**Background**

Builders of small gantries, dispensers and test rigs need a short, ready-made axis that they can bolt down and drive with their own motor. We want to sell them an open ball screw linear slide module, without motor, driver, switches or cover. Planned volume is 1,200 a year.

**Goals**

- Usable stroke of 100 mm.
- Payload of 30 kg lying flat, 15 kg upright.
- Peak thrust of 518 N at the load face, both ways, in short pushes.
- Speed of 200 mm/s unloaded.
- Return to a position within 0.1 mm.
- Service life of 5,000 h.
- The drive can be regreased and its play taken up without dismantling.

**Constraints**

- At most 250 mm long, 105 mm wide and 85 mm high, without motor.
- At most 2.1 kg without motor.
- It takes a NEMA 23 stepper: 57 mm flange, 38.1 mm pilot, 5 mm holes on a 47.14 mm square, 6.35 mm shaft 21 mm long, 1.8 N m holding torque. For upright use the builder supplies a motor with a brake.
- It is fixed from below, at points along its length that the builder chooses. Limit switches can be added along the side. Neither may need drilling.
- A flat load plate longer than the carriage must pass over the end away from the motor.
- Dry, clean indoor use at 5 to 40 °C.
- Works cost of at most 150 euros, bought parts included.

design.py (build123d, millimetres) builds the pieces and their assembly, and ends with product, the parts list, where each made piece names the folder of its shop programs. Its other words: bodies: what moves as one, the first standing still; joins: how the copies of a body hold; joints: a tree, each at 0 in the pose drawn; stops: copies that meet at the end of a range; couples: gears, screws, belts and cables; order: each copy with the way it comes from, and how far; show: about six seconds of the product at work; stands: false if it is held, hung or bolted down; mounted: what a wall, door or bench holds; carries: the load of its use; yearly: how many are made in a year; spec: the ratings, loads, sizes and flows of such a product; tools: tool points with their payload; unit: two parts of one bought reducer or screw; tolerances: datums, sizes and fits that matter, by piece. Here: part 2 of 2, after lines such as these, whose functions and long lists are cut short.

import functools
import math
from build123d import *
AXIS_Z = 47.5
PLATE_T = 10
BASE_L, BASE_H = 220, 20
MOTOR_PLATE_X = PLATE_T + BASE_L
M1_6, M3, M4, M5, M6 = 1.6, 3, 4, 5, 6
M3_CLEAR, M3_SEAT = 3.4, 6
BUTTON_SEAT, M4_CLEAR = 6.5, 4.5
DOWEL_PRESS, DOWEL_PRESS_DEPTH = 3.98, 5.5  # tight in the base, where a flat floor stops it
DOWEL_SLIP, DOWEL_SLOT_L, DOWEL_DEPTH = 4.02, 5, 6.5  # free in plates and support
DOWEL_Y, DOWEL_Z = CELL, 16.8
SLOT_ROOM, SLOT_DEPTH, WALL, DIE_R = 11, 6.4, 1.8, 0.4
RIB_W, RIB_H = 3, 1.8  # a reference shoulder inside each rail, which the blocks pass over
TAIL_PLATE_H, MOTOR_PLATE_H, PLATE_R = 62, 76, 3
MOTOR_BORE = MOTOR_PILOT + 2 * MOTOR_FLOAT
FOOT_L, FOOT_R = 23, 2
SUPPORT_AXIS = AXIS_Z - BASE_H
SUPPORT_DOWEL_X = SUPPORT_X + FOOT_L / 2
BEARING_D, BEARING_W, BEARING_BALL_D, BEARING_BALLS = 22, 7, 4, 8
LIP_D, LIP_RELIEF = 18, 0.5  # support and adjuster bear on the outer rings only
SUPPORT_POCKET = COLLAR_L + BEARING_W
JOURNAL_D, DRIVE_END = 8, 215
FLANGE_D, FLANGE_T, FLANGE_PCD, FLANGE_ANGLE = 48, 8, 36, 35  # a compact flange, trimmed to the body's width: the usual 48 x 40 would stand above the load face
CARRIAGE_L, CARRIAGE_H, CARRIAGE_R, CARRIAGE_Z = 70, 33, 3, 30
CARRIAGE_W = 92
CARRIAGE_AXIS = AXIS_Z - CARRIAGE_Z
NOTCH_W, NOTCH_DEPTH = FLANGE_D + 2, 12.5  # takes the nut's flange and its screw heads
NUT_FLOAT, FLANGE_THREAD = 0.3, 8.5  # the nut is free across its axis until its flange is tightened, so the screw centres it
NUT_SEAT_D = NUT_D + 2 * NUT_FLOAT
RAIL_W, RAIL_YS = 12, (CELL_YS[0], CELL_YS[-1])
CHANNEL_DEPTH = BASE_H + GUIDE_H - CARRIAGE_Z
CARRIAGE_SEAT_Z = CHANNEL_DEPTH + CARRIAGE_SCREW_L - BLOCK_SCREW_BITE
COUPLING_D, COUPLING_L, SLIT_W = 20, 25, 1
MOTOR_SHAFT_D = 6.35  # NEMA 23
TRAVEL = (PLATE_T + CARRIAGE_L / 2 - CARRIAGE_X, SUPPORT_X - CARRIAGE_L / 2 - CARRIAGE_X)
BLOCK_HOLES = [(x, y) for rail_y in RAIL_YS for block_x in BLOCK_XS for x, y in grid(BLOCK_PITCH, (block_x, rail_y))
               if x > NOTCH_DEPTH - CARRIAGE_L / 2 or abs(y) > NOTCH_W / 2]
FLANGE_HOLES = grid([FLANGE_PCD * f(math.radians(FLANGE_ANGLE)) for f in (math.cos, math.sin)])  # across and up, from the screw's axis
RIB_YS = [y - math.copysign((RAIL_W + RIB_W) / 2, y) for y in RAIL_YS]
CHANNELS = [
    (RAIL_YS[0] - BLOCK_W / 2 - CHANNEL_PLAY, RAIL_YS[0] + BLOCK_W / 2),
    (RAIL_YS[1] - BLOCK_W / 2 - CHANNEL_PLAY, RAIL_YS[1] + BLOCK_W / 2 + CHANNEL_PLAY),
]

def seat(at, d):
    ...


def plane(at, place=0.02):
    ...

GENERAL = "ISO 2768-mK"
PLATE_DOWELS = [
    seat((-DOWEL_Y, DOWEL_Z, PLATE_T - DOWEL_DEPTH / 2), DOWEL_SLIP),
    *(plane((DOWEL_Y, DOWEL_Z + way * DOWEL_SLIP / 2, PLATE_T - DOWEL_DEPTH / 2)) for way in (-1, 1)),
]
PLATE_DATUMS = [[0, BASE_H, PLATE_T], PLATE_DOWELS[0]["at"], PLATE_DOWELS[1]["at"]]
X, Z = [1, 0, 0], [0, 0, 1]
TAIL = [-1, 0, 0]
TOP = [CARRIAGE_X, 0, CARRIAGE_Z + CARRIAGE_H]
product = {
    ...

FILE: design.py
    "tolerances": {
        "Base": {"general": GENERAL, "datums": [[BASE_L / 2, 0, BASE_H], [BASE_L / 2, RIB_YS[0] - RIB_W / 2, BASE_H + RIB_H / 2], [0, 0, WALL / 2]], "features": [
            plane((BASE_L / 2, 0, BASE_H), 0.025),
            *(plane((BASE_L / 2, y + math.copysign(RIB_W / 2, y), BASE_H + RIB_H / 2)) for y in RIB_YS),
            *(plane((x, 0, WALL / 2)) for x in (0, BASE_L)),
            *(seat((x, y, DOWEL_Z), DOWEL_PRESS) for x in (DOWEL_PRESS_DEPTH / 2, BASE_L - DOWEL_PRESS_DEPTH / 2) for y in (-DOWEL_Y, DOWEL_Y)),
            *(seat((SUPPORT_DOWEL_X - PLATE_T, y, BASE_H - DOWEL_PRESS_DEPTH / 2), DOWEL_PRESS) for y in (-DOWEL_Y, DOWEL_Y)),
        ]},
        "Tail plate": {"general": GENERAL, "datums": PLATE_DATUMS, "features": [seat((0, AXIS_Z, PLATE_T - BEARING_W / 2), BEARING_D), *PLATE_DOWELS]},
        "Motor plate": {"general": GENERAL, "datums": PLATE_DATUMS, "features": [seat((0, AXIS_Z, PLATE_T / 2), MOTOR_BORE), *PLATE_DOWELS]},
        "Bearing support": {"general": GENERAL, "datums": [[FOOT_L / 2, 0, 0], [FOOT_L / 2, -DOWEL_Y, DOWEL_DEPTH / 2]], "features": [
            seat((BEARING_W / 2, 0, SUPPORT_AXIS), BEARING_D),
            plane((FOOT_L / 2, 0, 0)),
            plane((SUPPORT_POCKET, (LIP_D + BEARING_D) / 4, SUPPORT_AXIS), 0.05),
            seat((FOOT_L / 2, -DOWEL_Y, DOWEL_DEPTH / 2), DOWEL_SLIP),
            *(plane(((FOOT_L + way * DOWEL_SLIP) / 2, DOWEL_Y, DOWEL_DEPTH / 2)) for way in (-1, 1)),
        ]},
        "Carriage": {"general": GENERAL, "datums": [[0, RAIL_YS[0], CHANNEL_DEPTH], [0, CHANNELS[0][1], CHANNEL_DEPTH / 2]], "features": [
            {"at": [0, 0, CARRIAGE_AXIS], "d": NUT_SEAT_D, "size": "H9", "position": 0.1},
            *({"at": [NOTCH_DEPTH + (FLANGE_THREAD - CARRIAGE_L) / 2, y, CARRIAGE_AXIS + z], "d": M4, "position": 0.1} for y, z in FLANGE_HOLES),
            plane((NOTCH_DEPTH - CARRIAGE_L / 2, FLANGE_PCD / 2, CARRIAGE_AXIS)),
            plane((0, CHANNELS[0][1], CHANNEL_DEPTH / 2)),
            *(plane((0, y, CHANNEL_DEPTH)) for y in RAIL_YS),
            *(plane((x + (M3_CLEAR + BUTTON_SEAT) / 4, y, CARRIAGE_SEAT_Z), 0.04) for x, y in BLOCK_HOLES),
        ]},
        "Coupling": {"general": GENERAL, "features": [
            seat((0, -JOURNAL_D / 2, COUPLING_L / 4), JOURNAL_D),
            seat((0, -MOTOR_SHAFT_D / 2, COUPLING_L * 3 / 4), MOTOR_SHAFT_D),
        ]},
    },
    "spec": {
        "size": [MOTOR_PLATE_X + PLATE_T, CARRIAGE_W, MOTOR_PLATE_H],
        "grams": 2070,
        "rpm": 1200,  # 200 mm/s, unloaded
        "mates": [["Motor plate-1", "NEMA 23"]],
        # Peak thrust takes 0.92 N m at the coupling; "rated" is the holding torque of the buyer's 57 x 76 stepper, which falls with speed
        "work": [{"drive": "screw", "by": "motor", "out": "travel", "travel": TRAVEL[1] - TRAVEL[0], "newtons": 518, "rated": 1800}],
        "loads": [{"on": "Carriage-1", "newtons": 518, "way": X, "at": TOP}, {"on": "Carriage-1", "newtons": 518, "way": TAIL, "at": TOP}],
    },
}
